**Kick-off memo: field drone for spreading and spraying**

Contract growers treat small, wet or steep plots that a tractor can't enter. They want one unmanned multirotor that spreads fertiliser and seed and can also spray. Our customer makes farm machinery components and will build it on its own lines with its own tooling: 40,000 a year. It wants to buy in only catalogue items.

**Work**
- Carry 50 kg of granules in a 70 L hopper, and empty it in two minutes or less. The pilot must see how much is left.
- Hover for 6 minutes with the full load on one battery.
- Carry complete spraying ends, each fed by an 8 mm hose. The liquid tank and its pumps are a separate project and will take the hopper's place.
- Sense obstacles all round, and the ground below.
- If any one lift motor fails, it must still land under control.

**Given battery**
- 52.2 V, 30 Ah, 12 kg, body 102 x 280 x 300 mm, with a 350 A connector. It is changed in the field without tools.

**Handling**
- Take off from a pad 3.5 m square.
- Travel in a truck bay 1.6 m wide, 1.5 m long and 1.2 m high, standing on its own feet.
- One person makes it ready or packs it, without tools and with no more than 120 N at the hand.
- Two people lift it without battery and load: 45 kg at most.

**Environment**
- Outdoors in rain, fertiliser dust and spray, rinsed after work. It lands on rough ground.

**Cost**
- Factory cost below 4,000 dollars without the battery. Tooling may be spread over the yearly volume.

Processes and suppliers are open. Please come back with a layout, the loads behind it, and an honest list of what still needs testing.

## Design

**What the air and the ground ask**

1. **Loads.** I budget 51 kg with battery. With 50 kg of granules that is 101 kg, or 248 N for each of four corners. For strength I take 470 N a corner, both motors at 2,000 rpm. About 5 kg of pod hangs against it, so a front arm sees (470 - 50) N x 0.774 m = 325 N m at its hinge.

**Enough rotor on a 3.5 m pad**

2. **Eight rotors in four coaxial pairs.** Eight in a flat ring, each 1,372 mm across, need at least 4.7 m. Four single rotors fit, but leave a corner dead when one motor fails. The pairs span 3.06 x 2.84 m, and neighbouring discs stand 98 mm apart, so larger rotors have little room.

3. **Direct drive.** Momentum theory gives 8.2 kW for hover; at 65% efficiency that is 12.6 kW. On average each motor then gives at most 1,575 W at about 1,450 rpm, or 10.4 N m, against 11 N m lasting. Those 6% in hand rest on the assumed efficiency, so the torque and heat of the hardest-worked motor must be worked out and measured. The 470 N would ask for about 19.7 N m, slightly over the 19 N m peak, so it is a load for strength and not a promised thrust. A 48 rpm/V winding runs at 2,500 rpm unloaded on 52.2 V, so no reducer is needed. Two 6004 bearings carry each hollow 20 mm shaft.

4. **Moulded blades.** Laminated carbon is stiffer, but sixteen blades per aircraft would strain the cost aim. I choose glass-filled nylon, each blade on a 12 mm bolt held in both bell and clamp.

**Four arms that pass each other**

5. **Fold rather than telescope.** Telescoping arms would drag power cables through sliding joints. On upright pivots, though, the front and rear arms would fold into the same place beside the frame. So the frame leans 11 degrees nose down and the pivots lean nearly with it. Rear arms fold forward and down, front arms back and up; their pods end about 440 and 890 mm above the floor. Rear arms fold first. Sprung clips on the beams hold them.

6. **The hinge carries lift, the lock carries swing.** Lift pulls the root's lower cheek with 325 N m / 63 mm = 5.2 kN, which puts 46 MPa of shear in the 12 mm pin. The lock only keeps the arm from swinging. A screwed sleeve would do that too, but is slow and can be left half tight. I use a claw lever that draws a cross pin 2.5 mm past centre against spring washers. Its 2.24 kN at 89.5 mm holds 200 N m, or 259 N sideways at a front pod. A sprung plunger stops the lever from opening by itself.

7. **Carbon arm tubes, 50 x 46 mm.** At the root's mouth 268 N m gives 77 MPa. Aluminium of the same section would add 0.7 kg over four arms. The tubes are bonded into cast roots and motor mounts, and keyed by screws.

**A frame that is also the cable duct**

8. **Two extruded beams between two cast ends.** One large casting would need a large die and machine. The 30 x 60 x 2 mm beams are sawn to length, and cables run inside them. AWG10 leads run to speed controllers beside the pods. In hover each drive takes 30 A, or 34 A once the battery has sunk to 46 V. The leads pass through a window in each hinge, with slack in the arm tube, and unplug at the power board.

**Keeping 50 kg in the middle**

9. **Hopper between the beams, battery behind it.** A hopper slung below the frame would need taller legs. This one is blow-moulded polyethylene and rests on four 50 kg load cells, which show what is left. The battery slides down two flared rails onto its plug and is latched by a plunger.

10. **Spreader.** A 300 mm disc at 1,300 rpm needs 0.5 kg/s x 136 rad/s x (0.15 m)² = 1.5 N m; its gear motor gives 1.6 lasting. The vanes' air drag comes on top and must be measured; the 0.42 kg/s that two minutes ask for needs only 1.3 N m. A toothed gate meters the flow. The skids arch to 199 mm clear height, because granules leave the disc 138 to 157 mm above the floor.

11. **Spraying ends under the rear pods.** A bracket from the arm would have to reach round the lower rotor. Instead a fixed tube passes through the lower motor's hollow shaft, with the hose and motor lead inside it.

**Rain, dust and sight**

12. **Sealed rooms.** Covers close on rubber gaskets, grommets shut the cable ways, and drains lie outside the sealed rooms. An all-round radar stands on the nose, and a second one under the rear crossbar looks back and down. A stop button on the aircraft would draw a hand in among the blades, so the pilot's remote control, which comes with it, has a guarded one that stops all motors.

**Making, at 40,000 a year**
- Die-cast aluminium: end frames, arm roots, levers, motor mounts, bases, bells, clamps, controller cases. Only bores, seats, fork cheeks and threads are machined; the shapes need draft and cored walls.
- Moulded: nylon for blades, clips and most of the spreader; ASA for covers in sunlight; polypropylene for bumpers, rim and lid; EPDM for grommets.
- Extruded: beams. Carbon tube, sawn and drilled: arms. Bent tube: landing hoops. Cold-formed steel: pivot pins, lock pins, blade bolts.
- Bought: carbon tube in stock lengths, stators and magnets, bearings, radars, cameras, small motors, remote control, fasteners.

**Assembly**
1. Bolt beams into end frames; add load cells, rails and clips.
2. Bolt on hoops, brackets and crossbars.
3. Build the motors, then the arms; hang them and set the locks' tension at their studs.
4. Fit boards, cables, gaskets and covers.
5. Lower in hopper and battery; fit rim, sieve basket, lid and spreader.
6. Fit speed controllers, blades and spraying ends.

For service the spreader comes off with three thumb screws and one plug, the sieve lifts out, and each arm unplugs.

**Check against the brief**
- 50 kg: carried in the 101 kg budget; flight to be tested. 70 L: estimated 73 L, to be measured.
- 6 minutes: 12.6 kW takes 1,260 of 1,566 Wh. To be tested, as the efficiency is assumed.
- Emptying in two minutes: 0.5 kg/s would take 100 s; to be tested. Amount left: load cells fitted, accuracy to be tested.
- Spraying ends: fitted, with 8 mm couplings; droplets to be tested.
- Obstacle and ground sensing: to be tested.
- Landing after a motor failure: to be tested. The corner's other motor must then lift up to 248 N alone: 12.6 kW / 4 = 3.15 kW, or 15 N m at 2,000 rpm, over its 11 N m lasting but under its 19 N m peak. Whether one rotor lifts that, and how long its motor stands the heat, must be worked out first.
- Battery change without tools: met, as one plunger drawn by hand frees it. The pull isn't shown: 12 kg weighs 118 N, which leaves 2 N of the 120 N for the plug's grip while the other hand draws the plunger. If the plug grips harder, the rails need a lever that eases the battery off it.
- Pad: met, 3.06 x 2.84 m on 3.5 x 3.5 m.
- Truck bay: met, about 1.4 m wide, 1.1 m long and 1.05 m high in 1.6 x 1.5 x 1.2 m, with blades tucked, standing on its own feet. The spray discs' rims are 258 mm above the floor in use, and folding the rear arms lowers them by 203 mm, which leaves 55 mm. A stance 55 mm lower would bring the rims down to floor level.
- Packing by one person without tools: the aircraft needn't be lifted or propped, as the folded spray discs hang clear of the floor; only the front pods are swung up, by about 260 mm. Hand force: 2.2 kN on a 2.84 mm arm is 6.2 N m, or 73 N at 85 mm; I estimate 90 N with friction. To be tested.
- Lifting mass: met, 51 - 12 = 39 kg of the 45 kg allowed.
- Rain, dust, rinsing and rough landings: to be tested.
- Only catalogue items bought in: to be confirmed with suppliers. Arm tubes that come cut and drilled would miss this, so the tube is bought in stock lengths, then sawn to 529 and 486 mm and drilled on the customer's line.
- Cost: not costed; parts, work and tooling must be priced against the 4,000 dollars before release. Moulded blades, sawn beams and one motor design for all corners serve it.

Weak spots that stay open:
- The rear lower blades pass an estimated 21 mm from the legs, and the rear upper ones 28 mm over the lock levers. Blade flexing must be measured, on hard landings too, and the rear arms lengthened until no blade can strike; that lowers the folded spray discs by about 4 mm for every 10 mm, and the motors' shares of the lift and the hinge load must be worked out again.
- Safe starting is missed: no sensor tells whether an arm is locked. Each lock needs a switch that lets the motors start only once its claws hold the cross pin and the lever is caught, and that never stops them in flight; its place, its seal and its lead past the hinge to a socket on a board must be worked out. The model below has neither these switches nor longer rear arms yet; switches, blade gaps, thrust reserve and the unpriced cost hold up its release.
- The 350 A connector passes 18.3 kW at 52.2 V, enough for about 1.28 times the full weight, and at 46 V for about 1.18 times. Full thrust is for one corner at a time. That leaves little to catch a gust or a fast descent: the short-time current of battery and connector must be found out and flight-tested, and if it gives no more, the load must be cut and the 50 kg is missed.

design.py (build123d, millimetres) builds the pieces and their assembly, and ends with product, the parts list, where each made piece names the folder of its shop programs. Its other words: bodies: what moves as one, the first standing still; joins: how the copies of a body hold; joints: a tree, each at 0 in the pose drawn; stops: copies that meet at the end of a range; couples: gears, screws, belts and cables; followers: pushed along until they touch; springs: their two ends; order: each copy with the way it comes from, and how far; show: about six seconds of the product at work; limbs: a latch, tab or flap that bends as part of its piece; carries: the load of its use; yearly: how many are made in a year; spec: the ratings, loads, sizes and flows of such a product; drives: what moves each axis; tools: tool points with their payload; balances: it walks, flies, swims or balances; harnesses: wires and cables with their ends, holds and runs, cut to length. Part 1 of 5:

FILE: design.py
"""Agricultural drone with four folding arms, eight coaxial rotors, a 70 L hopper and a disc spreader.

+x is the nose, +y the aircraft's left. The centre frame is a flat ladder that leans nose down;
the arm pivots lean with it, so the rear arms fold down and the front arms fold up.
"""

import math
from collections import defaultdict, namedtuple
from contextlib import contextmanager
from functools import cache

from build123d import *


ADD, CUT, KEEP = Mode.ADD, Mode.SUBTRACT, Mode.INTERSECT
BOTH = (1, -1)
X, Y, Z = Vector(1, 0, 0), Vector(0, 1, 0), Vector(0, 0, 1)

DRAFT, SHUT_OFF = 1, 3.5  # the second where steel shuts on steel
WALL = 2.5  # mouldings
CAST_WALL = 3.5
STOCK = 0.4  # left on cast faces that are machined
GLUE_LINE = 0.1
SMALL_SHAFT, SMALL_HUB = (6, 2.5), (6.1, 2.55)  # 6 mm motor shafts and the hubs on them: diameter, and axis to flat
GATE_PAD = 0.3  # the flat on which a wide gate is trimmed

# Centre frame. End frames are drawn with +x pointing away from the middle.
FRAME_Z, FRAME_PITCH = 682, 11
BEAM_Y, BEAM_W, BEAM_H, BEAM_WALL, BEAM_L = 170, 30, 60, 2, 500
FRAME_TOP, FRAME_BOTTOM = 33.5, -30.5
CROSS_IN, CROSS_OUT = 266, 314
SADDLE_X, SADDLE_IN, SADDLE_OUT, SADDLE_PLAY = 195, 148, 189.5, 0.2
SADDLE_BOLTS = [(x, z) for x in (205, 239) for z in (-21, 21)]
SLOT_CUTTER = 20
TIE_TOP, TIE_BLEND, TIE_CORE = -22, 2, (260, 153)  # a tie behind each beam's end leads the lower eye's pull into the cross member
HORN_X, HORN_WALL, HORN_FLANK = 257, 6.5, 5  # the corner that bears the arm
PILLAR_BACK = [(10, -16), (15, -22), (23, -22), (16, -16)]  # from the pivot: backs the pillar between a rear hinge's eyes and its window
WINDOW_Y, WINDOW_W, WINDOW_H = 93, 46, 40  # cable windows
BOARD_X = 321
BOARD_POSTS = [(y, z) for y in (-60, 60) for z in (-20, 20)]
COVER_POST = (308, 49)
LEG_BOLTS = [(272, 132), (308, 132), (222, 191)]
HOSE_HOLE, BUSH_D = (196, 10), 10
GUARD_EAR = (378, 126, 141)  # tip, inner face, outer face

# Arm hinge: x along the open arm, y toward the lock.
PIVOT = (268, 223)
PIVOT_D, PIVOT_L = 12, 67.5
EYE_T, EYE_NECK, EYE_BORE, BUSH_FLANGE = 12, 8.5, 14, (20, 1)
ARM_OFFSET = 36
BARREL_D, BARREL_HALF, EAR_R, FORK_HALF, EAR_HALF, ROOT_HALF = 28, 24.75, 14, 26, 34.2, 30
ROOT_SIDE, ROOT_COLLAR, ROOT_BODY, ROOT_SEAT, ROOT_END = 66, 21, 68, 73, 137
FORK_DEPTH, FORK_END, FORK_R, FORK_DRAFT = 17, 21, 7.5, 0.6
HORN_SIDE, ANCHOR_TIP, ANCHOR_HALF, ANCHOR_T, ANCHOR_RIDGE = 74, 98, 22, 9, 7
LOCK_PIN_D, LOCK_PIN_L = 10, 28
LEVER_AT, CRANK = (40, 92), (-12, -2.5)  # the lock pin lies 2.5 past centre: 90 N at the handle
CATCH_AT = (LEVER_AT[0] + CRANK[0], LEVER_AT[1] + CRANK[1])
LEVER_L, LEVER_PIN, LEVER_OPEN, LEVER_KINK, LEVER_TAPER = 94, 5, 50, 14, 7
STUD_D, STUD_LIFT = 5, 0.4  # its hexagon stands off the anchor while the lock pulls
SPRING_PACK, SPRING_FREE = (5.3, 11, 8.6), 9.3
PLUNGER_D, PLUNGER_THREAD, PLUNGER_REACH, PLUNGER_STROKE = 5, 8, 14.2, 5  # safety catches of the levers and the battery
SAFETY_AT = (1, -13.5)  # from the lever's pin
LUG_HALF, LUG_END, GUSSET_END = 4.5, 57, 56

Arm = namedtuple("Arm", "sweep cant tip rise roll length fold clip_x splay")  # cant, tip: the pivot's lean; splay: of the stowed blades
ARMS = {"front": Arm(56.7, 2, 0, 6.8, -3.5, 774, 121, 128, (12, 30)), "rear": Arm(51, 7, 4.6, -16.9, 9.3, 731, 125, 135, (30, 12))}
TUBE_D, TUBE_BORE, SOCKET_D = 50, 46, 57
SOCKET_BORE, SOCKET_CORE = TUBE_D + 2 * GLUE_LINE, TUBE_D - 1.5  # bored, and as cast at the seat
KEY_R, ROOT_KEY, MOUNT_KEY = 32, 117, -202
CLIP_HALF, CLIP_FOOT, CLIP_SCREW, CLIP_RIB = 13, 3.4, 19, 2.4
CLIP_HOOK = {"front": [(160, 0, 19), (126, 0, 14), (94, 0, 10), (68, 3, 9)], "rear": [(168, 0, 17), (140, 0, 7)]}  # its ribs: angle round the arm, from and to

# Pod: z along the rotor axis, x outward.
POD_LEAN, POD_THRUST = 5, 470  # N, of both rotors at 2000 rpm
MOUNT_HALF, DRUM_D, MOTOR_PCD = 30, 106, 121
MOTOR_PEGS, MOTOR_PEG_D = [(0, s * 58) for s in BOTH], 5
BOX_X, BOX_L, BOX_HALF, TUBE_SEAT, SEAT_RING = -176, 136, 29, -172, 4
BUMPER_LIP, BUMPER_TOP, BUMPER_WALL = 61, 72, 2
BUMPER_BULGE, BUMPER_SHOULDER, BUMPER_SLANT, BUMPER_CROWN = 6, (87, 75, 36), 9, 2.5  # its belly is oval, stands outward and narrows toward the tip
BUMPER_COLLAR = [(-107, 50, 29), (-80, 56, 32), (-30, 60, 36)]  # along the arm: station, half width, half height
BUMPER_SCREW, BUMPER_LUG = (-65, 44), 8
CASE_H, CASE_ROOM, FIN_H, FIN_PITCH, FINS = 19.5, 17, 27, 6.5, 16
CASE_SCREWS = [(x, y) for x in (-63, 63) for y in (-24, 24)]
CASE_CAP, GASKET_T, GASKET_SEATED = 14, 1, 0.8
ESC_BOARD, ESC_BOARD_Z, ESC_BOARD_SCREWS = (116, 50), 14.5, [(-53, 0), (2, 0)]
ESC_SUPPLY_X, ESC_PHASE_X, ESC_ROWS, ESC_WIRE_HOLE = 17, 40, (14, 0, -14), 3.4
ESC_REST = (49, 55, 23)  # ledges under the edges of the board: from, to and inner face
THERMAL_PADS, THERMAL_PAD, THERMAL_SEATED = [(29, 0), (50.5, 0)], (11, 40, 1.5), 1.2
PCB, HEAVY_PCB = 1.6, 2

# Motor
FOOT_T, PILLAR_D, PILLAR_BORE = 5, 50, 39
STATOR_D, STATOR_H, STATOR_BORE, STATOR_Z, STATOR_TEETH = 100, 33, 47, 38, 36
STATOR_TOP, STATOR_SEAT = STATOR_Z + STATOR_H, STATOR_BORE - 0.04
SHAFT_D, SHAFT_BORE, SHAFT_Z, SHAFT_HEAD, END_PLAY = 20, 17, 2, (22, 1.5), 0.15
SHAFT_SEAT, HUB_SEAT = SHAFT_D - 0.02, SHAFT_D + 0.3  # slides through the bearings, with a retaining compound that lets the rotor be pulled
BEARING_D, BEARING_W = 42, 12  # 6004
BEARING_SEAT = BEARING_D - 0.02  # N7
BEARINGS_Z = (6, STATOR_TOP - BEARING_W)
CLIP_GROOVE, CLIP_T = 19, 1.2  # DIN 471, 20 mm shaft
CAN_D, CAN_BORE, CAN_Z, AIR_GAP = 110, 106.4, 36, 0.6
BELL_Z, BELL_TOP, SEAT_Z, DISC_D, BELL_SPIGOT = 78.5, 81, 88, 136, CAN_BORE - 0.06
COVER_SCREWS = [(x, y) for x in (-23, 23) for y in (-40, 40)]
BLADE_PIVOT, BLADE_ROOT, BLADE_EYE, WASHER_T, WASHER_SQUEEZE = 36, 9, 18, 2.5, 0.3
BOSS_Z, PILOT_Z = SEAT_Z + 4, SEAT_Z - 1  # the blade bolt is fitted in the bell between these
BLADE_Z = BOSS_Z + WASHER_T + BLADE_ROOT / 2
CLAMP_Z, CLAMP_T, CLAMP_POST = BOSS_Z + 2 * WASHER_T + BLADE_ROOT, 5, 19.5
CLAMP_HUB, CLAMP_CROWN, CLAMP_LOBE, CLAMP_LOBE_H, CLAMP_CHEEK = 58, 14, 32, 10.5, 14
BOLT_D, BOLT_PLAY, BOLT_THREAD, BOLT_TIP, BOLT_NECK = 12, 0.06, 8, 11, 1.5
BOLT_SHANK = CLAMP_Z + CLAMP_T - PILOT_Z
BLADE_FOLD, BLADE_LEAD, BLADE_LAG = 85, 104, 98
PASSING_TURN = 10  # lets a folding front arm's blades pass the stowed rear ones
# From the pivot: station, chord, thickness, pitch angle, camber. Sections
BLADE = [(14, 32, 6, 0, 0), (40, 36, 6, 2, 0), (68, 50, 6, 9, 1), (110, 76, 6.2, 17, 3), (165, 90, 6.2, 18, 4), (240, 88, 6.2, 15, 4),
         (330, 78, 5.8, 12, 3.5), (420, 66, 5.2, 10, 3), (510, 54, 4.4, 8.5, 2.5), (590, 43, 3.5, 7.5, 2), (650, 30, 2.6, 7, 1)]
BLADE_EDGE = 1
ROTOR_POSE = {"front right": (-40, -82), "front left": (0, 60), "rear right": (-20, -58), "rear left": (110, 108)}  # upper, lower: degrees from the nose

# Atomizer, in the pod's coordinates.
ROD_D, ROD_TUBE, ROD_BORE, ROD_TOP, ROD_END, ROD_THREAD, ROD_EASE = 16, 18, 12, -20, -190, 10, 0.5
STEADY_BORE, STEADY_D, STEADY_WAY = 17, 26, 26.5  # a 6803 in the blade clamp steadies the rod, which then rings far above the blades' beat
STEADY_SEAT, ROD_SEAT, ROD_SHOULDER = STEADY_D - 0.01, STEADY_BORE - 0.02, -MOUNT_HALF - CLAMP_Z - CLAMP_T
ADAPTER_D, ADAPTER_T, ADAPTER_SCREW = 66, 3, 28
COLLAR_D, COLLAR_TOP, COLLAR_NECK, COLLAR_END = 30, -152, 23, -210
SPRAY_TOP, SPRAY_STEP, SPRAY_BOTTOM, SPRAY_HALF, SPRAY_X, VALVE_X = -200, -262, -398, 23, -50, 12
# The body's sections: height, from and to along the arm, and half its width.
SPRAY_BODY = [(SPRAY_TOP - 1, -24, 14, 15), (-234, -39, 8, 18), (-267, -55, -3, 20), (-300, -68, -11, 22), (-333, -74, -17, SPRAY_HALF), (-366, -75, -20, SPRAY_HALF), (SPRAY_BOTTOM, -74, -20, SPRAY_HALF)]
SPRAY_HEAD_D, SPRAY_WALL, VALVE_NECK = 42, 2.2, 12
SPRAY_SCREWS = [(-26, -242), (-24, -302), (-55, -332)]
FEED_X, FEED_SLANT, FEED_L, FEED_RIB, FEED_SPOUT, FEED_HOSE_D = -24, 35, 26, 12, 18, 14
PEG_D, COLLAR_PEG, MOTOR_PEG = 3, -206.5, 22
ATOMIZER_D = 84

# Landing gear. The hoop's corners lie in its own plane, measured up from the floor line.
LEG_D, LEG_WALL, LEG_BEND, LEG_Y, LEG_LEAN = 25, 1.5, 52, 243, 7
HOOP = [(-288, 679.5), (-484.5, 0), (-350, 0), (-207, 200.5), (78, 200.5), (221, 0), (367.5, 0), (273, 574.5)]  # keeps the folded rear arms' spray discs 55 off the floor
LEG_SOCKET, LEG_GRIP, LEG_BOLT_AT, FLANGE_T = 32, 42, 26, 4.5
LEG_BORE = LEG_D + 0.1  # bored; the leg is left bare where it goes in
LEG_FLANGE = [(215, 148), (256, 148), (265, 125), (314, 125), (314, 172), (285, 198), (215, 198)]
BAR_D, BAR_UP, TEE_HALF, TEE_REACH, TEE_SEAT, TEE_BOLT, TEE_GAP = 20, 322.5, 22, 48, 16, 34, 0.4
DRUM_RADAR_D, DRUM_RADAR_L, DRUM_RADAR_DROP, HANGER_T, HANGER_TURN = 108, 132, 70, 4, 20

# Covers, in the end frames' coordinates: half the plan at the seam, and facets as (point, normal).
NOSE_PLAN = [(266, 146), (440, 158), (474, 118), (492, 60)]
NOSE_ROOF = [((262, 0, 92), (0.1, 0, 1)), ((490, 0, 50), (0.55, 0, 1)), ((350, 152, 48), (0.04, 1, 1.1))]
CHIN_FLOOR = [((300, 0, -92), (0, 0, -1)), ((492, 0, -40), (0.8, 0, -1)), ((350, 152, -40), (-0.06, 1, -1))]
TAIL_PLAN = [(276, 125), (412, 125), (442, 80)]
WING_PLAN = [(TAIL_PLAN[0][0], 188), (338, 188), *TAIL_PLAN[1:]]  # the tail's cover spreads out under the antennas
TAIL_ROOF = [((320, 0, 64), (0.06, 0, 1)), ((320, 80, 64), (0.06, 0.17, 1))]
TAIL_FLOOR = [((300, 0, -110), (0, 0, -1)), ((441, 0, -50), (1, 0, -0.42)), ((350, 124, -50), (0, 1, -0.7)), ((426, 102, -50), (0.83, 0.55, -0.5))]
TAIL_CHANNEL = (44, 62, 3)  # over its back: half its floor, half its width, and its depth
TAIL_RECESS = [(316, 60, 52), (317, 78, 70)]  # its back, half its width and the height, at its floor and over the roof
TAIL_SCREWS = [(402, s * 98) for s in BOTH]
NOSE_VENT, NOSE_VENT_Z, BROW_AT, BROW_SLOPE = [(362, 80), (384, 64), (406, 80), (384, 96)], 72, (492, 42.5), 36
COVER_R, SEAM_Z = {"front": 8, "rear": 20}, {"front": FRAME_BOTTOM, "rear": FRAME_TOP}
COVER_LEAN = {("front", 1): 1.5, ("front", -1): 1.5, ("rear", 1): 20, ("rear", -1): DRAFT}  # of the walls above and below the seam
NOSE_EARS = [(496, s * 36) for s in BOTH]
BULKHEAD_X, BULKHEAD_TOP, BULKHEAD_HALF = CROSS_OUT + 2, -24, {"front": 144, "rear": 119}  # a foam strip seals it on the cross member
FOAM_T, STRIP_W, COAX_WAY = 3, 4, (342, 6, 5)
DRAIN_D, DRAINS = 4, [(303, s * 20) for s in BOTH]  # outside the bulkheads
RADAR_AT, RADAR_D, RADAR_H = (340, 0, 100), 92, 150
RTK_AT, RTK_D, RTK_H = (320, 150, 65), 40, 35
LENS_Y, LENS_Z, LAMP_Z = 45, 28, 8
MODULE_AT, MODULE, MODULE_SCREW = (372, 52, -82), (56, 72, 20), 33
CAMERA_X, CAMERA_TILT = 405, (-100, 30)  # from the horizon: it maps fields looking straight down
TAIL_HOLE = (372, 45)

# Battery, hopper and spreader: heights are taken from a level above the floor.
LOAD_LEVEL = 92
BATTERY_X, BATTERY, BATTERY_Z = -199, (102, 280, 300), 410
GUIDE_X, GUIDE_TOP, GUIDE_FOOT, GUIDE_T, GUIDE_H, GUIDE_SCREW = 222, 70, -110, 3.3, 7.4, 18
TONGUE_W, TONGUE_PLAY, BATTERY_LATCH, HANDLE_ROOM = 16, 0.3, 57, 35
CELL_X, CELL, CELL_SCREW = (-45, 140), (56, 16, 12), 22
HOPPER_R, HOPPER_BLEND = 22, 6
HEAD_SIDE = [(-140, 560), (248, 560), (248, 812), (216, 842), (-122, 842), (-140, 824)]
HEAD_PLAN = [(-150, 145), (-105, 215), (80, 215), (228, 151), (262, 70)]
HEAD_FACETS = [((0, 215, 818), (0, 0.7, 1)), ((80, 215, 820), (0.36, 0.64, 1)), ((100, 200, 657), (-0.04, 1, -0.38))]
HEAD_BAND = [((0, 200, 0), (0, -1, 0)), ((0, 200, 704), (-0.08, -1.2, 1))]  # the flank steps in to it
BELLY_SIDE = [(-248, 294), (-146, 202), (48, 202), (222, 380), (222, 770), (-248, 770)]
BELLY_PLAN = [(-262, 45), (-215, 105), (-62, 146), (170, 146), (235, 105)]
BELLY_FACETS = [((0, 146, 246), (0, 0.7, -1))]
BATTERY_BAY = (-128, 402)
SEAT = (-75, 172, BEAM_H / 2 + CELL[2])  # on the load cells, in the frame's coordinates: from, to and height
HEAD_FOOT = [(-300, 58), (-102, 94), (-102, 72), (SEAT[0], 66), (SEAT[0], SEAT[2]), (SEAT[1], SEAT[2]), (SEAT[1], 90), (400, 90), (400, -200), (-300, -200)]
STOP_X, STOP_TOP, STOP_SCREWS = (SEAT[0] - 6, SEAT[1] + 3), 57, [(0, 20), (0, -2)]
PANELS = [[(-5, 455), (122, 464), (122, 530), (-5, 545)], [(-5, 332), (62, 332), (122, 372), (122, 434), (-5, 424)]]
GRIP_PANEL = [(-40, 708), (18, 660), (46, 666), (46, 790), (-40, 784)]
BACK_PANEL = [(18, 716), (88, 716), (88, 792), (18, 792)]
PANEL_DEPTH = 6
TRIM = 0.12  # what the knife leaves on the necks
MOUTH, MOUTH_R, MOUTH_TOP = [(-100, 162), (78, 162), (190, 100)], 30, 862
RIM_Z, RIM_TOP, RIM_SCREW_Z, RIM_SCREWS = 850, 865, 856.5, (120, 72)  # the screws' places along the mouth's flank and cheek
BASKET_INSET, BASKET_RINGS, BASKET_FLOOR, BASKET_PITCH = 15, (859, 833, 807), 775, 20
RING_WIRE, BASKET_WIRE, BASKET_BEND = 3, 2, 10
SIDE_GRIP_X, SIDE_GRIP_L, FRONT_GRIP_L = -29, 80, 150
LID_HINGE_X, LID_H, LID_LUG, LID_OPEN, LATCH_L = -116, 11, 90, 184, 20

# Spreader
SPREADER_X, OUTLET_D, OUTLET_Z, THUMB_Z, THUMB_SEAT = -56, 140, 142, 152, 77
THUMB_ANGLES = (30, 150, 270)
DECK_Z, DECK_T, HOUSING_R, GUARD_R, GUARD_Z = 92, 3, 108, 180, 66
HOUSING_SCREW_R, HOUSING_SCREW_ANGLES = 110, (45, 115, 245, 315)
PORT_R, PORT_ANGLE, GATE_TRAVEL = (28, 49), 54, 60
GEAR_MODULE, GATE_TEETH, PINION_TEETH, GATE_T = 1.5, 80, 20, 3
SERVO_R = GEAR_MODULE * (GATE_TEETH + PINION_TEETH) / 2
SERVO_Z, SERVO_SCREWS = 104, (-22, 36)
TOWER_D, TOWER_Z, TOWER_TOP, TOWER_SCREW = 46, 96, 152, 17.5
SPIN_MOTOR, SPIN_MOTOR_Z, SPIN_MOTOR_SCREW, SPIN_MOTOR_LUG = (66, 28), 85, 38, 4
SPIN_DISC_D, SPIN_DISC_Z, SPIN_HUB, VANES = 300, 46, 10, 6  # 3 N m for each kg/s at 1300 rpm; the open gate passes 0.5 kg/s
ARC_BOARD, ARC_BOARD_Z, ARC_BOARD_SCREWS = (64, 97, 55), 98, (130, 180, 230)  # radii and half its angle

# The ways through the grommets: across, up and diameter
BUNDLE_D, TRUNK_D, SIGNAL_D, THIN_D, HOSE_D, GROMMET_T = 14.3, 5.6, 4.4, 2.6, 8, 6
WINDOW_WAYS = {"front": (-11, -8, BUNDLE_D), "rear": (11, -8, BUNDLE_D), "spray": (-12, 12, THIN_D), "signal": (-4, 9, TRUNK_D), "trunk": (4, 9, TRUNK_D), "coax": (12, 12, THIN_D)}
BREATHER = (0, 15, 1.2)  # lets the barometer in the nose feel the air outside
BEAM_WAYS = {"power": (0, -11, BUNDLE_D), "signal": (-4, 3, TRUNK_D), "trunk": (4, 3, TRUNK_D), "coax": (0, 10, THIN_D), "spray": (0, 16, THIN_D)}
TUBE_WAYS = {"power": (0, -7, BUNDLE_D), "hose": (0, 12, HOSE_D), "spray": (-11, 9, THIN_D)}
NECK_X, NECK_BORE, PHASES_D = -103, 44.6, 11.2
NECK_WAYS = {1: (11, -4, PHASES_D), -1: (-11, -4, PHASES_D), "hose": (0, 13, HOSE_D), "spray": (-9, 11, THIN_D)}
DECK_PORT_D, SPREADER_CABLE_D = 14, 6.4
DECK_WAYS = {"disc": (0, -2.6, 4), "stirrer": (0, 3, THIN_D)}

# Sockets on the boards: kind, nets and place. Spare pins give each voltage a plug of its own
BUS, DRIVE_BUS = ("CANH", "CANL"), ("DRIVEH", "DRIVEL")
THROTTLES = tuple(f"PWM{k + 1}" for k in range(8))
THROTTLE_TRUNK = ("VSPARE", "GND", *DRIVE_BUS, *THROTTLES)
PLUG_PIN, PLUG_PINS = 5.8, [(s * 18, FRAME_TOP + 8) for s in BOTH]
DATA_PIN, DATA_PINS = 1, [(0, FRAME_TOP + 8 + s * 2) for s in BOTH]
PLUG_HALF, PLUG_TOP, PLUG_WELL = 40, FRAME_TOP + 4.5, (306, 36)  # the well's back and half its width
ROOF_SCREWS = [(285, s * 30) for s in BOTH]  # of the battery's plug behind, of the inertial module in front
DRIVE_SOCKETS = {f"J{2 + k}": at for k, at in enumerate((s * u, v) for v in (13, -13) for s in BOTH for u in (24, 38))}
BUS_SOCKETS = {f"J{10 + k}": at for k, at in enumerate((s * 55.5, v) for v in (7, -7) for s in BOTH)}
OUTLETS = {"J14": ("XH", "VNOSE", 3, (46, -36)), "J15": ("VH", "VLOAD", 8, (30, -52)), "J16": ("VH", "VSPRAY", 8, (56, 36))}  # kind, rail, fuse in A
THROTTLE_SOCKET = "J17", (-52, 36)
NOSE_SOCKETS = {"J1": ("XH", ("VBAT", "GND", *BUS), (-44, -22)), "J7": ("PH", THROTTLE_TRUNK, (46, -10)), "J14": ("PH", ("+5V", "GND", "IMU_TX", "IMU_RX", None, None), (-24, 44)),
                "J2": ("PH", ("+12V_RADAR", "GND", *BUS), (0, 46)),
                **{ref: ("PH", ("+12V_SENSORS", "GND", *BUS), at) for ref, at in (("J3", (42, 8)), ("J4", (22, 46)), ("J5", (28, -42)))},
                "J6": ("PH", ("+12V_RADIO", "GND", "RADIO_TX", "RADIO_RX"), (52, -32)),
                **{f"J{8 + k}": ("PH", ("+12V_LAMPS", "GND"), (s * 44, 30)) for k, s in enumerate(BOTH)},
                **{f"J{10 + k}": ("PH", ("+3V3", "GND", "LOAD+", "LOAD-", None), at) for k, at in enumerate((s * 58, v) for s in BOTH for v in (44, 54))}}
SPREADER_SOCKETS = {"J1": ("VH", ("VBAT", "GND", *BUS), (90, 141)), "J2": ("VH", ("VBAT", "GND", "DISC"), (79.5, 141)),  # radius and angle
                    "J3": ("PH", ("+12V", "STIRRER"), (69.5, 142)), "J4": ("PH", ("+12V_SERVO", "GND", "GATE"), (85, 129.5))}

FRAME = Pos(0, 0, FRAME_Z) * Rot(0, FRAME_PITCH, 0)
ENDS = {"front": FRAME, "rear": FRAME * Rot(0, 0, 180)}
LOAD = Pos(0, 0, LOAD_LEVEL)
SPREADER = LOAD * Pos(SPREADER_X, 0, 0)
NECK = Rot(0, POD_LEAN, 0)  # the arm's axis, seen from the pod
FLIP = Rot(180, 0, 0)
SIDE = Plane.XZ  # sketches in (x, z); its normal is -y
END_ON = Plane.YZ  # sketches in (y, z); its normal is +x


# ---------------------------------------------------------------- places

def point(place, *at):
    return (place * Pos(*at)).position


def way(place, along):
    return point(place, *along) - place.position


def polar(r, angle):
    return r * math.cos(math.radians(angle)), r * math.sin(math.radians(angle))


def slope(angle):
    return math.tan(math.radians(angle))


def facing(at, out):
    """A place whose z points along out."""
    return Plane(origin=at, z_dir=out).location


def horn_place(end, side):
    """The corner of an end frame, x along the open arm."""
    return Pos(PIVOT[0], side * PIVOT[1], 0) * Rot(0, 0, side * ARMS[end].sweep)


def hinge(end, side):
    """The same, with z along the pivot."""
    middle = Pos(0, -side * ARM_OFFSET, 0)
    return horn_place(end, side) * middle * Rot(0, -ARMS[end].tip, 0) * Rot(side * ARMS[end].cant, 0, 0) * middle.inverse()


def lock(end, side):
    """The same, turned over where needed so that y points to the lock."""
    return hinge(end, side) * (FLIP if side > 0 else Pos())


def knee(end, hand=1):
    """The arm tube's axis, seen from the hinge."""
    return Pos(0, hand * ARM_OFFSET, 0) * Rot(0, -ARMS[end].rise, 0) * Rot(-hand * ARMS[end].roll, 0, 0)


def hoop_place(side):
    return Pos(0, side * LEG_Y, LEG_D / 2) * Rot(side * LEG_LEAN, 0, 0)


def leg_top(end):
    """The end of a leg in the hoop's coordinates: z runs down the leg, x along its bolts."""
    top, foot = (Vector(x, 0, z) for x, z in (HOOP[:2] if end == "rear" else HOOP[:-3:-1]))
    return Plane(top, x_dir=Y.cross(foot - top), z_dir=foot - top).location


def bar_drop(end):
    """How far down the leg its crossbar lies."""
    return (BAR_UP - leg_top(end).position.Z) / way(leg_top(end), Z).Z


# ---------------------------------------------------------------- features

def rect(length, width, x=0, y=0):
    return [(x + i * length / 2, y + j * width / 2) for i, j in ((-1, -1), (1, -1), (1, 1), (-1, 1))]


def span(x0, x1, y0, y1):
    return [(x0, y0), (x1, y0), (x1, y1), (x0, y1)]


def whole(half):
    """An outline from its half at y > 0."""
    return half + [(x, -y) for x, y in reversed(half)]


def sides(points):
    """Each corner of an outline, with the way of the side that leaves it and that side's outward normal."""
    corners = [Vector(*p) for p in points]
    pairs = list(zip(corners, corners[1:] + corners[:1]))
    turn = math.copysign(1, sum(a.cross(b).Z for a, b in pairs))
    return [(a, (b - a).normalized(), (b - a).normalized().cross(Z) * turn) for a, b in pairs]


def outline(points, r=0, inset=0, z=0, square=()):
    """A sketch: the polygon with corners of radius r, drawn in by inset on all sides but those in square."""
    edges, rim, arcs = [], sides(points), []
    for k, (corner, after, n1) in enumerate(rim):
        _, before, n0 = rim[k - 1]
        d0, d1 = (0 if i % len(rim) in square else inset for i in (k - 1, k))
        cos = n0.dot(n1)
        corner = corner - (n0 * (d0 - cos * d1) + n1 * (d1 - cos * d0)) / (1 - cos * cos) + Z * z
        convex = 1 if before.dot(n1) > 0 else -1
        radius = max(r - convex * inset, 0.3) if r else 0
        centre = corner - (n0 + n1) * (convex * radius / (1 + cos))
        arcs.append([centre + n * (convex * radius) for n in (n0, (n0 + n1).normalized(), n1)])
    for k, arc in enumerate(arcs):
        edges.append(Edge.make_line(arcs[k - 1][2], arc[0]))
        if r:
            edges.append(Edge.make_three_point_arc(*arc))
    return Face(Wire(edges))


def prism(points, z0, z1, r=0, draft=DRAFT, inset=0, at=Plane.XY, square=()):
    """The outline at z0, drawn out to z1 and narrowing by the draft."""
    insets = ((z0, inset), (z1, inset + abs(z1 - z0) * slope(draft)))
    return at * Solid.make_loft([outline(points, r, d, z, square).outer_wire() for z, d in insets], ruled=True)


def pad(*sizes, mode=ADD, **more):
    add(prism(*sizes, **more), mode=mode)


def block(*sizes, **more):
    pad(*sizes, draft=0, **more)


def pocket(points, z0, z1, inset):
    """A tool for a bay between ribs, rounded in all its corners."""
    tool = prism(points, z0, z1, inset + 1.5, DRAFT, inset)
    return tool.fillet(0.8, tool.faces().sort_by(Axis.Z)[-(z1 > z0)].edges())


def boss(spots, d, z0, z1, draft=DRAFT, at=Plane.XY, mode=ADD):
    """Round bosses or cored holes: d across at z0, narrowing toward z1."""
    height = abs(z1 - z0)
    planes = [Plane((x, y, z0), x_dir=X, z_dir=Z * (z1 - z0)) for x, y in spots]
    add([at * (Solid.make_cone(d / 2, d / 2 - height * slope(draft), height, p) if draft else Solid.make_cylinder(d / 2, height, p)) for p in planes], mode=mode)


def rod(d, z0, z1, spots=((0, 0),), **more):
    boss(spots, d, z0, z1, 0, **more)


def gate_pad(x, z0, z1, width, at=Plane.XY):
    block(span(x - 1, x + GATE_PAD, -width / 2, width / 2), z0, z1, at=at)


def lathed(profile, arc=360):
    section = Face(Wire.make_polygon([(r, 0, z) for r, z, *_ in profile]))
    for r, z, blend in (corner for corner in profile if len(corner) > 2):
        section = section.fillet_2d(blend, section.vertices().sort_by_distance((r, 0, z))[:1])
    return Solid.revolve(section, arc, Axis.Z)


def turned(profile, at=Plane.XY, mode=ADD):
    """A profile of (radius, z), revolved; a third size rounds that corner."""
    add(at * lathed(profile), mode=mode)


def hexagon(flats):
    return [polar(flats / math.sqrt(3), 60 * k) for k in range(6)]


def sector(r0, r1, middle, angle, steps=3):
    turns = [middle + angle * (k / steps - 0.5) for k in range(steps + 1)]
    return [polar(r1, a) for a in turns] + [polar(r0, a) for a in (turns[-1], turns[0])]


def facets(points, at=Plane.XY, draft=0, closed=True):
    """The faces over the sides of a convex outline, as (point, normal)."""
    found = [(at.from_local_coords(corner), way(at.location, normal + Z * slope(draft))) for corner, _, normal in sides(points)]
    return found if closed else found[:-1]


def in_order(shapes):
    """Faces or edges from back to front, so that blends always meet in the same order."""
    return sorted(shapes, key=lambda shape: [round(c, 2) for c in shape.center(CenterOf.MASS)])


def faceted(faces, r, inset=0):
    """A convex body cut from a block by flat facets, all its edges rounded to r; with inset, the room inside it."""
    core = Solid.make_box(2000, 2000, 2000, Plane((-1000, -1000, -1000)))
    for at, normal in faces:
        core = core.split(Plane(origin=at, z_dir=normal).offset(-r), Keep.BOTTOM)
    return Solid(Shell(in_order(core.offset_3d([], r - inset, kind=Kind.ARC).faces())))


# A drilled hole. kind: "clear" or "ream" (through), "pilot" (blind), "tap" (blind) or "nut" (tapped through).
Drilling = namedtuple("Drilling", "at along d depth kind", defaults=["clear"])
PITCH = {3: 0.5, 4: 0.7, 5: 0.8, 6: 1, 8: 1.25}
TAP_RUNOUT = 3  # pitches of drilled hole under a blind thread
CENTRE = [(0, 0)]


def drill(holes):
    tools = []
    for hole in holes:
        r, deep = hole.d / 2, hole.depth
        floor = [(0, deep + (0.6 * r if hole.kind == "pilot" else 0))]
        if hole.kind == "tap":
            core, bottom = r - PITCH[hole.d] / 2, deep + TAP_RUNOUT * PITCH[hole.d]
            floor = [(core, deep), (core, bottom), (0, bottom + 0.6 * core)]
        tools.append(facing(hole.at, hole.along) * lathed([(0, -0.5), (r, -0.5), (r, deep), *floor]))
    add(tools, mode=CUT)


def moved(holes, place):
    return [h._replace(at=point(place, *h.at), along=way(place, h.along)) for h in holes]


def mirrored(piece):
    with BuildPart() as part:
        add(piece.mirror(Plane.XZ))
    return part.part


# ---------------------------------------------------------------- centre frame

def clip_screws(end):
    """Where an arm clip is screwed to the beam's side, along the beam."""
    return [(-1 if end == "front" else 1) * ARMS[end].clip_x + s * CLIP_SCREW for s in BOTH]


COUPLING_X, COUPLING_SCREW = -105, 12
BEAM_HOLES = ([Drilling((s * x, BEAM_W / 2, z), -Y, 5.5, BEAM_W) for x, z in SADDLE_BOLTS for s in BOTH]
              + [Drilling((x, BEAM_W / 2, 0), -Y, 3.3, BEAM_W) for end in ARMS for x in clip_screws(end)]
              + [Drilling((x, BEAM_W / 2, z), -Y, 3.3, BEAM_W) for x in STOP_X for _, z in STOP_SCREWS]
              + [Drilling((x + s * CELL_SCREW, 0, BEAM_H / 2), -Z, 3.3, 4) for x in CELL_X for s in BOTH]
              + [Drilling((COUPLING_X + s * COUPLING_SCREW, 0, -BEAM_H / 2), Z, 3.3, 4) for s in BOTH])


def make_side_beam():
    with BuildPart() as part:
        with BuildSketch(END_ON):
            Rectangle(BEAM_W, BEAM_H)
            Rectangle(BEAM_W - 2 * BEAM_WALL, BEAM_H - 2 * BEAM_WALL, mode=CUT)
        extrude(amount=BEAM_L / 2, both=True)
        drill(BEAM_HOLES)
    return part.part


def horn(end, x, y):
    """A point of the hinge at y > 0, on the end frame's plan."""
    return tuple(point(horn_place(end, 1), x, -y, 0))[:2]


def frame_plan(end, inset=0):
    """Half the plan: cross member, saddle and hinge horn; with inset, the trough in cross member and horn."""
    sweep = math.radians(ARMS[end].sweep)
    wall = HORN_WALL if inset else 0
    side = HORN_SIDE - min(wall, HORN_FLANK)
    back = (CROSS_OUT - inset - PIVOT[0] - side * math.sin(sweep)) / math.cos(sweep)
    face = (FRAME_TOP + 1) * slope(ARMS[end].tip) - wall
    corner = [horn(end, face, side), horn(end, back, side)]
    if not inset:
        return [(CROSS_IN, SADDLE_IN - 6), (CROSS_IN - 6, SADDLE_IN), (SADDLE_X, SADDLE_IN), (SADDLE_X, SADDLE_OUT), (HORN_X, SADDLE_OUT), (HORN_X, PIVOT[1] - 4), horn(end, face, 0), *corner]
    near, far = (BEAM_Y - s * BEAM_W / 2 for s in BOTH)
    tie = [(CROSS_IN + inset, near - 10), (CROSS_IN, near + 1), (CROSS_IN + inset, BEAM_Y), (CROSS_IN + inset, far - 5), (HORN_X + wall, far - 1)]
    return [*tie, (HORN_X + wall, PIVOT[1] - 21.4), horn(end, face, 24), *corner]


def beam_seat(side):
    """What is milled out of a saddle."""
    return prism(rect(100, BEAM_W + SADDLE_PLAY, BEAM_L / 2 + SLOT_CUTTER / 2 + 1 - 50, side * BEAM_Y), FRAME_BOTTOM, BEAM_H / 2, r=SLOT_CUTTER / 2 + 1, draft=0)


def beam_way(side):
    """The seat as cast and, over the tie, the cables' way into the trough; drawn out along the beam."""
    near, far = (side * (BEAM_Y - s * (BEAM_W / 2 - 0.1)) for s in BOTH)
    seat, cables = (prism(span(near, far, floor, BEAM_H / 2 - STOCK), SADDLE_X - 3, CROSS_IN + CAST_WALL + 1, TIE_BLEND, 0.6, at=END_ON) for floor in (FRAME_BOTTOM - 2 * TIE_BLEND, TIE_TOP))
    return cables + (seat & Pos(-STOCK, 0, 0) * beam_seat(side))


HINGE_WINDOW = rect(38, 38, ARM_OFFSET + 7)


def anchor_half(z0, z1, back, tip):
    """Half the lug that takes the lock's stud, from its ridge on; back and tip are drafts."""
    return Solid.make_loft([outline(span(h * slope(back) - ANCHOR_T, 0, HORN_SIDE - 3.5, ANCHOR_TIP - h * slope(tip)), z=z).outer_wire() for z, h in ((z0, 0), (z1, abs(z1 - z0)))], ruled=True)


def hinge_window(end, side):
    """The cables' way through the stop face, drawn out sideways."""
    at = lock(end, side)
    ends = [Pos(0, x / way(at, X).Y, 0) * at * END_ON.location * outline(HINGE_WINDOW, 10, -x * slope(2)) for x in (2, -HORN_WALL - 0.7)]
    return Solid.make_loft([face.outer_wire() for face in ends], ruled=True)


def barrel_gap(end, side):
    """Cores the hinge's barrel out to two eyes."""
    x, y, z = hinge(end, side).position
    reach, half = BARREL_D / 2 + 5, BARREL_HALF - EYE_T
    gap = prism(span(x - reach - 1, x + reach, z - half, z + half), -side * 300, -side * (PIVOT[1] - 25), r=2, draft=0.6, inset=-0.8, at=SIDE)
    return gap.split(Plane((x, y - side * (BARREL_D / 2 + 2.5), 0), z_dir=(-0.22, side, 0)))


@cache
def frame_casting(end):
    """A trough, open below, that carries the cables from the beams and hinges to the windows."""
    plan = whole(frame_plan(end))
    stop_faces = (6, len(plan) - 8)
    cant = math.hypot(ARMS[end].cant, ARMS[end].tip)
    taper = cant + DRAFT  # of what leans with the pivot
    with BuildPart() as part:
        for z in (FRAME_TOP, FRAME_BOTTOM):
            pad(plan, 0, z, square=stop_faces)
        split(bisect_by=Plane((SADDLE_X, 0, 0), z_dir=(1, 0, -slope(SHUT_OFF))))
        if end == "rear":  # ears that guard the tail cover
            for s in BOTH:
                ear = span(CROSS_OUT - 6, GUARD_EAR[0], s * GUARD_EAR[1], s * GUARD_EAR[2])
                pad(ear, 0, 14, r=4)
                pad(ear, 0, -28, r=4)
                pad(span(CROSS_OUT, GUARD_EAR[0] - 3, s * (GUARD_EAR[1] + 3), s * (GUARD_EAR[2] - 3)), -28, 11, r=2, mode=CUT)
        trough = prism(whole(frame_plan(end, CAST_WALL)), FRAME_BOTTOM, BEAM_H / 2, draft=0.6)
        for s in BOTH:
            trough = trough.split(Plane(lock(end, s) * END_ON.location).offset(0.1 - HORN_WALL), Keep.BOTTOM)
        add([trough, *map(beam_way, BOTH)], mode=CUT)
        boss(ROOF_SCREWS, 10, BEAM_H / 2, BEAM_H / 2 - 2.3, 5)
        for x, y in whole(LEG_BOLTS[:2] + [COVER_POST]):
            pad(rect(10.6, 8.4 if (x, y) in whole(LEG_BOLTS) else 7.6, x, y), BEAM_H / 2, FRAME_BOTTOM, r=2.4, draft=0.55)
        for s in BOTH:
            for z in (FRAME_BOTTOM, 1):
                boss([(LEG_BOLTS[2][0], s * LEG_BOLTS[2][1])], 9, 0, z, 0.55)
            if end == "rear":  # backs the room of the upper ear, which leans inward
                pad(span(HORN_X + 4, PIVOT[0] + 16, s * (PIVOT[1] - 24), s * (PIVOT[1] - 17)), BEAM_H / 2 + 1, BEAM_H / 2 - 6.5)
                pad([(PIVOT[0] + x, s * (PIVOT[1] + y)) for x, y in PILLAR_BACK], BEAM_H / 2 + 1, FRAME_BOTTOM, draft=0.6)
            at = lock(end, s)
            face = at * END_ON.location
            block(span(-10, ANCHOR_TIP, -50, 50), 0, 10, at=face, mode=CUT)  # the stop face
            pad(span(-0.6, 6, 0, -s * 23), FRAME_BOTTOM, 0, at=horn_place(end, s), mode=CUT)  # relieved beside the barrel
            for up in BOTH:
                ear = point(at, 0, 0, up * (FORK_HALF + EAR_HALF) / 2)
                room = facing((ear.X, ear.Y, 0), Z * ear.Z) * Solid.make_cone(r := EAR_R + 0.8 + (9 if ear.Z > 0 else 30) * slope(cant), r + 40 * slope(DRAFT), 40)
                add(room.split(Plane(at).offset(up * BARREL_HALF), Keep.TOP if up > 0 else Keep.BOTTOM), mode=CUT)
                boss(CENTRE, BARREL_D, up * BARREL_HALF, 0, -taper, at)
                neck = at.position.Z + math.copysign(BARREL_HALF - EYE_T + EYE_NECK, ear.Z)
                add(room.split(Plane(Z * neck, z_dir=Z * ear.Z)), mode=CUT)
                boss(CENTRE, BUSH_FLANGE[0], up * BARREL_HALF, 0, -taper, at)  # a raised seat for the bush's flange
                eye = point(at, 0, 0, up * (BARREL_HALF - EYE_T / 2))
                boss([(eye.X, eye.Y)], EYE_BORE - 2.6, eye.Z + math.copysign(8, eye.Z), eye.Z - math.copysign(8, eye.Z), 3, mode=CUT)
                add(at * anchor_half(-s * ANCHOR_RIDGE, up * ANCHOR_HALF, 0.6 if up == s else taper, taper) - trough)
            add(barrel_gap(end, s), mode=CUT)
            add(hinge_window(end, s), mode=CUT)
            pad(rect(WINDOW_W, WINDOW_H, s * WINDOW_Y), CROSS_OUT + 1, CROSS_OUT - 6, r=8, draft=2, at=END_ON, mode=CUT)
        boss(BOARD_POSTS, 8, CROSS_OUT - 1, BOARD_X, 2, END_ON)
        boss(whole(LEG_BOLTS), 3.8, FRAME_BOTTOM, FRAME_BOTTOM + 11.4, 2, mode=CUT)  # cored leads for the drill
        boss(whole([TIE_CORE]), 3.8, FRAME_BOTTOM, TIE_TOP - 1, 3.5, mode=CUT)  # cores out the tie's foot
    return part.part


def frame_holes(end):
    holes = [Drilling((BOARD_X, y, z), -X, 3, 12, "nut") for y, z in BOARD_POSTS] + [Drilling((x, y, FRAME_TOP), -Z, 4, 6, "nut") for x, y in ROOF_SCREWS]
    for s in BOTH:
        holes += moved([Drilling((0, 0, BARREL_HALF), -Z, EYE_BORE, 2 * BARREL_HALF, "ream"), Drilling((0, CATCH_AT[1], 0), -X, STUD_D + 0.2, ANCHOR_T)], lock(end, s))
        holes += [Drilling((COVER_POST[0], s * COVER_POST[1], FRAME_TOP), -Z, 4, 10, "tap"),
                  Drilling((COVER_POST[0], s * COVER_POST[1], FRAME_BOTTOM), Z, 4, 10, "tap")]
        holes += [Drilling((x, s * y, FRAME_BOTTOM), Z, 5, 11, "tap") for x, y in LEG_BOLTS]
        holes += [Drilling((x, s * SADDLE_OUT, z), -Y * s, 5.5, 6) for x, z in SADDLE_BOLTS]
        holes += [Drilling((x, s * SADDLE_IN, z), Y * s, 5, 8, "nut") for x, z in SADDLE_BOLTS]
        if end == "rear":
            holes += [Drilling((HORN_X, s * HOSE_HOLE[0], HOSE_HOLE[1]), X, BUSH_D, HORN_WALL + 1)]
            holes += moved([Drilling((x, y, 0), -Z, 5, 7, "nut") for x, y in GUIDE_SCREWS], ENDS[end].inverse() * guide_place(s))
    return holes


def end_frame(end):
    with BuildPart() as part:
        add(frame_casting(end))
        add([beam_seat(s) for s in BOTH], mode=CUT)
        drill(frame_holes(end))
    return part.part


def make_front_frame():
    return end_frame("front")


def make_rear_frame():
    return end_frame("rear")


def grommet_ways(ways):
    for x, y, d in ways.values():
        boss([(x, y)], d + 0.1, GROMMET_T / 2, -GROMMET_T / 2, mode=CUT)


def square_grommet(ways):
    """It shuts a board's room, and has no way that stays empty but the front one's breather; silicone fills the gaps within each bundle."""
    with BuildPart() as part:
        pad(rect(WINDOW_W, WINDOW_H), GROMMET_T / 2, GROMMET_T / 2 - 2, r=8, inset=-2)
        pad(rect(WINDOW_W, WINDOW_H), GROMMET_T / 2 - 2, -GROMMET_T / 2, r=8, draft=2, inset=-0.1)
        grommet_ways(ways)
    return part.part


def window_ways(*names):
    return {name: WINDOW_WAYS[name] for name in names}


def make_window_grommet():
    return square_grommet(window_ways("front", "rear", "signal", "trunk", "coax"))


def make_rear_left_window_grommet():
    return square_grommet(handed(window_ways("front", "rear", "trunk", "coax"), -1))


def make_front_window_grommet():
    return square_grommet(window_ways("spray", "signal", "trunk", "coax") | {"breather": BREATHER})


def make_beam_grommet():
    with BuildPart() as part:
        pad(rect(BEAM_W, BEAM_H), GROMMET_T / 2, -GROMMET_T / 2, r=3, inset=BEAM_WALL - 0.15)
        grommet_ways(BEAM_WAYS)
    return part.part


def round_grommet(bore, ways, end):
    """The two of an arm shut the speed controllers' room; silicone fills the gaps within each bundle. Only a rear arm has hose and atomizer lead."""
    with BuildPart() as part:
        boss(CENTRE, bore + 0.3, GROMMET_T / 2, -GROMMET_T / 2)
        grommet_ways({name: hole for name, hole in ways.items() if end == "rear" or name not in ("hose", "spray")})
    return part.part


def make_tube_grommet():
    return round_grommet(TUBE_BORE, TUBE_WAYS, "rear")


def make_front_tube_grommet():
    return round_grommet(TUBE_BORE, TUBE_WAYS, "front")


def make_neck_grommet():
    return round_grommet(NECK_BORE, NECK_WAYS, "rear")


def make_front_neck_grommet():
    return round_grommet(NECK_BORE, NECK_WAYS, "front")


def guide_place(side):
    """On the inner face of a rear saddle: y up, z toward the battery."""
    return Plane(point(ENDS["rear"], GUIDE_X, side * SADDLE_IN, 0), x_dir=-X * side, z_dir=Y * side).location


GUIDE_SCREWS = [(s * GUIDE_SCREW, 0) for s in BOTH]
GUIDE_BOSS = GUIDE_T + PLUNGER_STROKE - 0.5 - PLUNGER_REACH
GUIDE_HOLES = [Drilling((0, BATTERY_LATCH, GUIDE_BOSS), Z, PLUNGER_THREAD, GUIDE_T - GUIDE_BOSS, "nut")]


@cache
def guide_moulding():
    """A rail with a flared mouth. It holds the battery's tongue both ways long before the plug meets, and bears the battery on its top."""
    groove, flare = TONGUE_W / 2 + TONGUE_PLAY, GUIDE_TOP - 22
    with BuildPart() as part:
        pad([(y, x) for x, y in whole([(GUIDE_FOOT, 15), (-25, 25), (GUIDE_TOP, 25)])], 0, GUIDE_T, r=3)
        for s in BOTH:
            flank = [(groove, GUIDE_FOOT + 1), (groove, flare), (groove + 8, GUIDE_TOP - 0.2)]
            pad([(s * x, y) for x, y in flank] + [(s * (x + 3), y) for x, y in reversed(flank)], GUIDE_T, GUIDE_H)
            boss([(0, s * 24)], 6, 0, -0.36, 20)  # meets the saddle's draft
        boss([(0, BATTERY_LATCH)], 14, 0, GUIDE_BOSS)
        boss([(0, BATTERY_LATCH)], 6.4, GUIDE_T, GUIDE_BOSS, mode=CUT)
        boss(GUIDE_SCREWS, 5.5, GUIDE_T, 0, mode=CUT)
    return part.part


def make_battery_guide():
    with BuildPart() as part:
        add(guide_moulding())
        drill(GUIDE_HOLES)
    return part.part


def make_hopper_stop():
    """Its finger lies before the hopper's foot, over the load cells' leads; z points out of the beam's side."""
    with BuildPart() as part:
        pad(span(-9, 9, -10, SEAT[2]), 4, 0, r=3)
        for s in BOTH:
            pad(span(s * 5.2, s * 7.6, -8, SEAT[2] - 2), 4, 8)
        pad(span(-2.2, 2.2, BEAM_H / 2 + 5, STOP_TOP), 4, 1 - BEAM_W, r=1, draft=0.6)
        boss(STOP_SCREWS, 4.6, 4, 0, mode=CUT)
    return part.part


CLIP_WALL, CLIP_THROAT, CLIP_LIP = 4.8, 8, {"front": 12.5, "rear": 10}  # the lip gives 3.8 mm: 55 to 80 N at the clip to pull the arm out, half of that at the motor
CLIP_ROOT, CLIP_SHIFT = 13, {"front": 0.5, "rear": 0.65}


def clip_seat(end, short=0):
    """The arm's axis, so many degrees short of folded, seen from its clip: x out from the beam, y up, z along the beam."""
    folded = hinge(end, -1) * Rot(0, 0, short - ARMS[end].fold) * knee(end)
    clip = Plane((-ARMS[end].clip_x, -BEAM_Y - BEAM_W / 2, 0), x_dir=-Y, z_dir=-X).location
    seen = clip.inverse() * folded
    along = way(seen, X)
    return clip, seen.position - along * (seen.position.Z / along.Z), along


CLIP_HOLES = [Drilling((CLIP_FOOT, 0, s * CLIP_SCREW), -X, 4.5, CLIP_FOOT) for s in BOTH]


def clip_jaw(end):
    """The jaw's middle, its inner radius and its flare; the folded arm meets its back."""
    _, centre, along = clip_seat(end)
    tall = TUBE_D / 2 / along.Z + 0.3
    return centre.X + CLIP_SHIFT[end], centre.Y, tall, along.get_angle(Z) + 2

@cache
def clip_moulding(end):
    """A ribbed horn that ends in a stiff hook, and a springy lip across from it. The throat flares both ways, as the folded arm crosses it at a slant."""
    x, y, tall, flare = clip_jaw(end)
    far, spread = math.copysign(1, y), CLIP_HALF * slope(flare)

    def around(angle, out=0):
        return Vector(x, y) + polar(tall + spread + 1.5 + out, far * angle)

    foot, ribs = [Vector(CLIP_FOOT - 1, far * v) for v in (-19, 21)], [(around(angle, start), around(angle, stop)) for angle, start, stop in CLIP_HOOK[end]]
    neck = (around(192, 0.2 - spread / 4), ribs[0][1])
    stalk = [[a + (b - a) * t for a, b in zip(foot, neck)] for t in (0, 0.27, 0.52, 0.76)]
    bays = [[*a, *b[::-1]] for row in (stalk, ribs) for a, b in zip(row, row[1:])] + [[*stalk[-1], *ribs[0][::-1], neck[0]]]
    horn_plan = [*foot, *(outer for _, outer in ribs), around(CLIP_HOOK[end][-1][0], -12), neck[0] + (neck[0] - foot[0]).normalized() * 18]
    throat = Plane((x, y, 0), x_dir=clip_seat(end, 2)[1] - clip_seat(end)[1], z_dir=Z)
    mouth = [(u, far * v) for u, v in ((0, CLIP_THROAT - tall), (40, CLIP_THROAT - tall - 11), (40, tall + 3), (0, tall - 0.1))]
    with BuildPart() as lip:
        for s in BOTH:
            boss([(x, y)], 2 * (tall + CLIP_WALL), 0, s * CLIP_LIP[end])
        split(bisect_by=Plane((x, y, 0), z_dir=(0, far, 0)), keep=Keep.BOTTOM)
    with BuildPart() as part:
        for s in BOTH:
            pad(horn_plan, 0, s * CLIP_HALF, r=2.5, inset=-CLIP_RIB / 2)
            boss([(x, y)], 2 * (tall + spread) - 0.3, s * CLIP_RIB / 2, s * CLIP_HALF, -DRAFT, mode=CUT)  # leaves a bead, on which the arm bears
        add(lip.part)
        fillet([edge for edge in part.edges() if abs(edge.length - CLIP_LIP[end]) < 0.2 and (Vector(edge.center().X, edge.center().Y) - around(196)).length < 3], 0.8)  # the lip's root
        for s in BOTH:
            pad(span(0, CLIP_FOOT, -26, 26), 0, s * (CLIP_SCREW + 6), draft=0.55)
        for s in BOTH:
            add([pocket(bay, s * CLIP_HALF, s * CLIP_RIB / 2, CLIP_RIB / 2) for bay in bays], mode=CUT)
            boss([(x, y)], 2 * tall, 0, s * CLIP_HALF, -flare, mode=CUT)
            pad(mouth, 0, s * CLIP_HALF, draft=-flare, at=throat, mode=CUT)
    return part.part


def arm_clip(end):
    with BuildPart() as part:
        add(clip_moulding(end))
        drill(CLIP_HOLES)
    return part.part


def make_upper_arm_clip():
    return arm_clip("front")


def make_lower_arm_clip():
    return arm_clip("rear")


# ---------------------------------------------------------------- landing gear

def cross_hole(place, z, d, across):
    return moved([Drilling((across / 2, 0, z), -X, d, across)], place)


HOOP_HOLES = [h for end in ARMS for z, d in ((LEG_BOLT_AT, 4.5), (bar_drop(end), 5.2)) for h in cross_hole(leg_top(end), z, d, LEG_D)]


def make_landing_hoop():
    with BuildPart() as part:
        with BuildLine(SIDE) as path:
            FilletPolyline(*HOOP, radius=LEG_BEND)
        with BuildSketch(Plane(leg_top("rear"))):
            Circle(LEG_D / 2)
            Circle(LEG_D / 2 - LEG_WALL, mode=CUT)
        sweep(path=path.line)
        drill(HOOP_HOLES)
    return part.part


def leg_socket(end):
    """The top of the leg at y > 0 of an end frame."""
    return ENDS[end].inverse() * hoop_place(1 if end == "front" else -1) * leg_top(end)


@cache
def bracket_casting(end):
    """A flange that closes the frame's corner, and a socket; both are drawn along the leg."""
    at = leg_socket(end)
    along = way(at, Z)
    with BuildPart() as part:
        boss(CENTRE, LEG_SOCKET + 1, -30, LEG_GRIP, 0.6, at)
        split(bisect_by=Plane.XY.offset(FRAME_BOTTOM), keep=Keep.BOTTOM)
        loft([outline(LEG_FLANGE, 6, 0, FRAME_BOTTOM), Pos(along * (-FLANGE_T / along.Z)) * outline(LEG_FLANGE, 6, 0.3, FRAME_BOTTOM)], ruled=True)
        boss(CENTRE, LEG_BORE - 1.5, 0, LEG_GRIP, -0.6, at, CUT)
        boss(CENTRE, LEG_D - 3.4, 0, -35, -DRAFT, at, CUT)
    return part.part


def bracket_holes(end):
    return [Drilling((x, y, FRAME_BOTTOM), -Z, 5.5, FLANGE_T) for x, y in LEG_BOLTS] + cross_hole(leg_socket(end), LEG_BOLT_AT, 4.5, LEG_SOCKET)


@cache
def leg_bracket(end):
    with BuildPart() as part:
        add(bracket_casting(end))
        rod(LEG_BORE, 0, LEG_GRIP, at=leg_socket(end), mode=CUT)
        drill(bracket_holes(end))
    return part.part


def make_front_left_leg_bracket():
    return leg_bracket("front")


def make_front_right_leg_bracket():
    return mirrored(leg_bracket("front"))


def make_rear_right_leg_bracket():
    return leg_bracket("rear")


def make_rear_left_leg_bracket():
    return mirrored(leg_bracket("rear"))


TEE_SLEEVE = Rot(0.2 - LEG_LEAN, 0, 0)  # the crossbar lies along y
BAR_SOCKET = BAR_D + 7


@cache
def tee_skin():
    with BuildPart() as part:
        turned([(0, -TEE_HALF), (LEG_SOCKET / 2, 1 - TEE_HALF), (LEG_SOCKET / 2, TEE_HALF - 1), (0, TEE_HALF)], TEE_SLEEVE)
        turned([(0, 0), (BAR_SOCKET / 2, 0), (BAR_SOCKET / 2, -TEE_REACH), (0, -TEE_REACH - 0.5)], SIDE)
    return part.part


@cache
def make_leg_tee_half():
    """The half at x > 0; two bolts draw the pair shut on leg and crossbar."""
    with BuildPart() as part:
        add(tee_skin())
        rod(LEG_D + 0.1, -TEE_HALF, TEE_HALF, at=TEE_SLEEVE, mode=CUT)
        rod(BAR_D + 0.1, 0, -TEE_REACH - 1, at=SIDE, mode=CUT)
        split(bisect_by=END_ON.offset(TEE_GAP))
        boss([(0, 0), (TEE_BOLT, 0)], 4.8, LEG_SOCKET / 2, 0, at=END_ON, mode=CUT)
    return part.part


def make_leg_tee_back():
    with BuildPart() as part:
        add(make_leg_tee_half().mirror(END_ON))
    return part.part


BAR_HALF = round(point(hoop_place(1), 0, 0, BAR_UP).Y - TEE_SEAT - 0.2, 1)
HANGER_Y = DRUM_RADAR_L / 2
BAR_HOLES = [h for s in BOTH for y, turn in ((BAR_HALF + 0.2 + TEE_SEAT - TEE_BOLT, 0), (HANGER_Y + 9, HANGER_TURN)) for h in cross_hole(Pos(0, s * y, 0) * Rot(0, -turn, 0), 0, 4.5, BAR_D)]


def make_crossbar():
    with BuildPart() as part:
        with BuildSketch(SIDE):
            Circle(BAR_D / 2)
            Circle(BAR_D / 2 - LEG_WALL, mode=CUT)
        extrude(amount=BAR_HALF, both=True)
        drill(BAR_HOLES)
    return part.part


HANGER_SCREWS = [(s * 16, -DRUM_RADAR_DROP) for s in BOTH]
HANGER_HOLES = cross_hole(Pos(), 9, 4.5, BAR_SOCKET)


@cache
def hanger_moulding():
    with BuildPart() as part:
        pad([(-10, 0), (-26, -DRUM_RADAR_DROP - 9), (26, -DRUM_RADAR_DROP - 9), (10, 0)], 0, HANGER_T, r=6)
        pad(span(-1.2, 1.2, -DRUM_RADAR_DROP + 14, -10), HANGER_T, 11)
        boss(CENTRE, BAR_SOCKET + 0.1, 0, 16, 0.6)
        boss(CENTRE, BAR_D + 0.1, 0, 16, -0.6, mode=CUT)
        boss(HANGER_SCREWS, 4.6, HANGER_T, 0, mode=CUT)
        boss([(0, -DRUM_RADAR_DROP)], 12, HANGER_T, 0, mode=CUT)
    return part.part


def make_radar_hanger():
    with BuildPart() as part:
        add(hanger_moulding())
        drill(HANGER_HOLES)
    return part.part


# ---------------------------------------------------------------- arm hinge and lock

ROOT_MIDDLE = Plane((0, ARM_OFFSET, 0), x_dir=X, z_dir=Y)  # the die's parting; sketches in (x, -z)
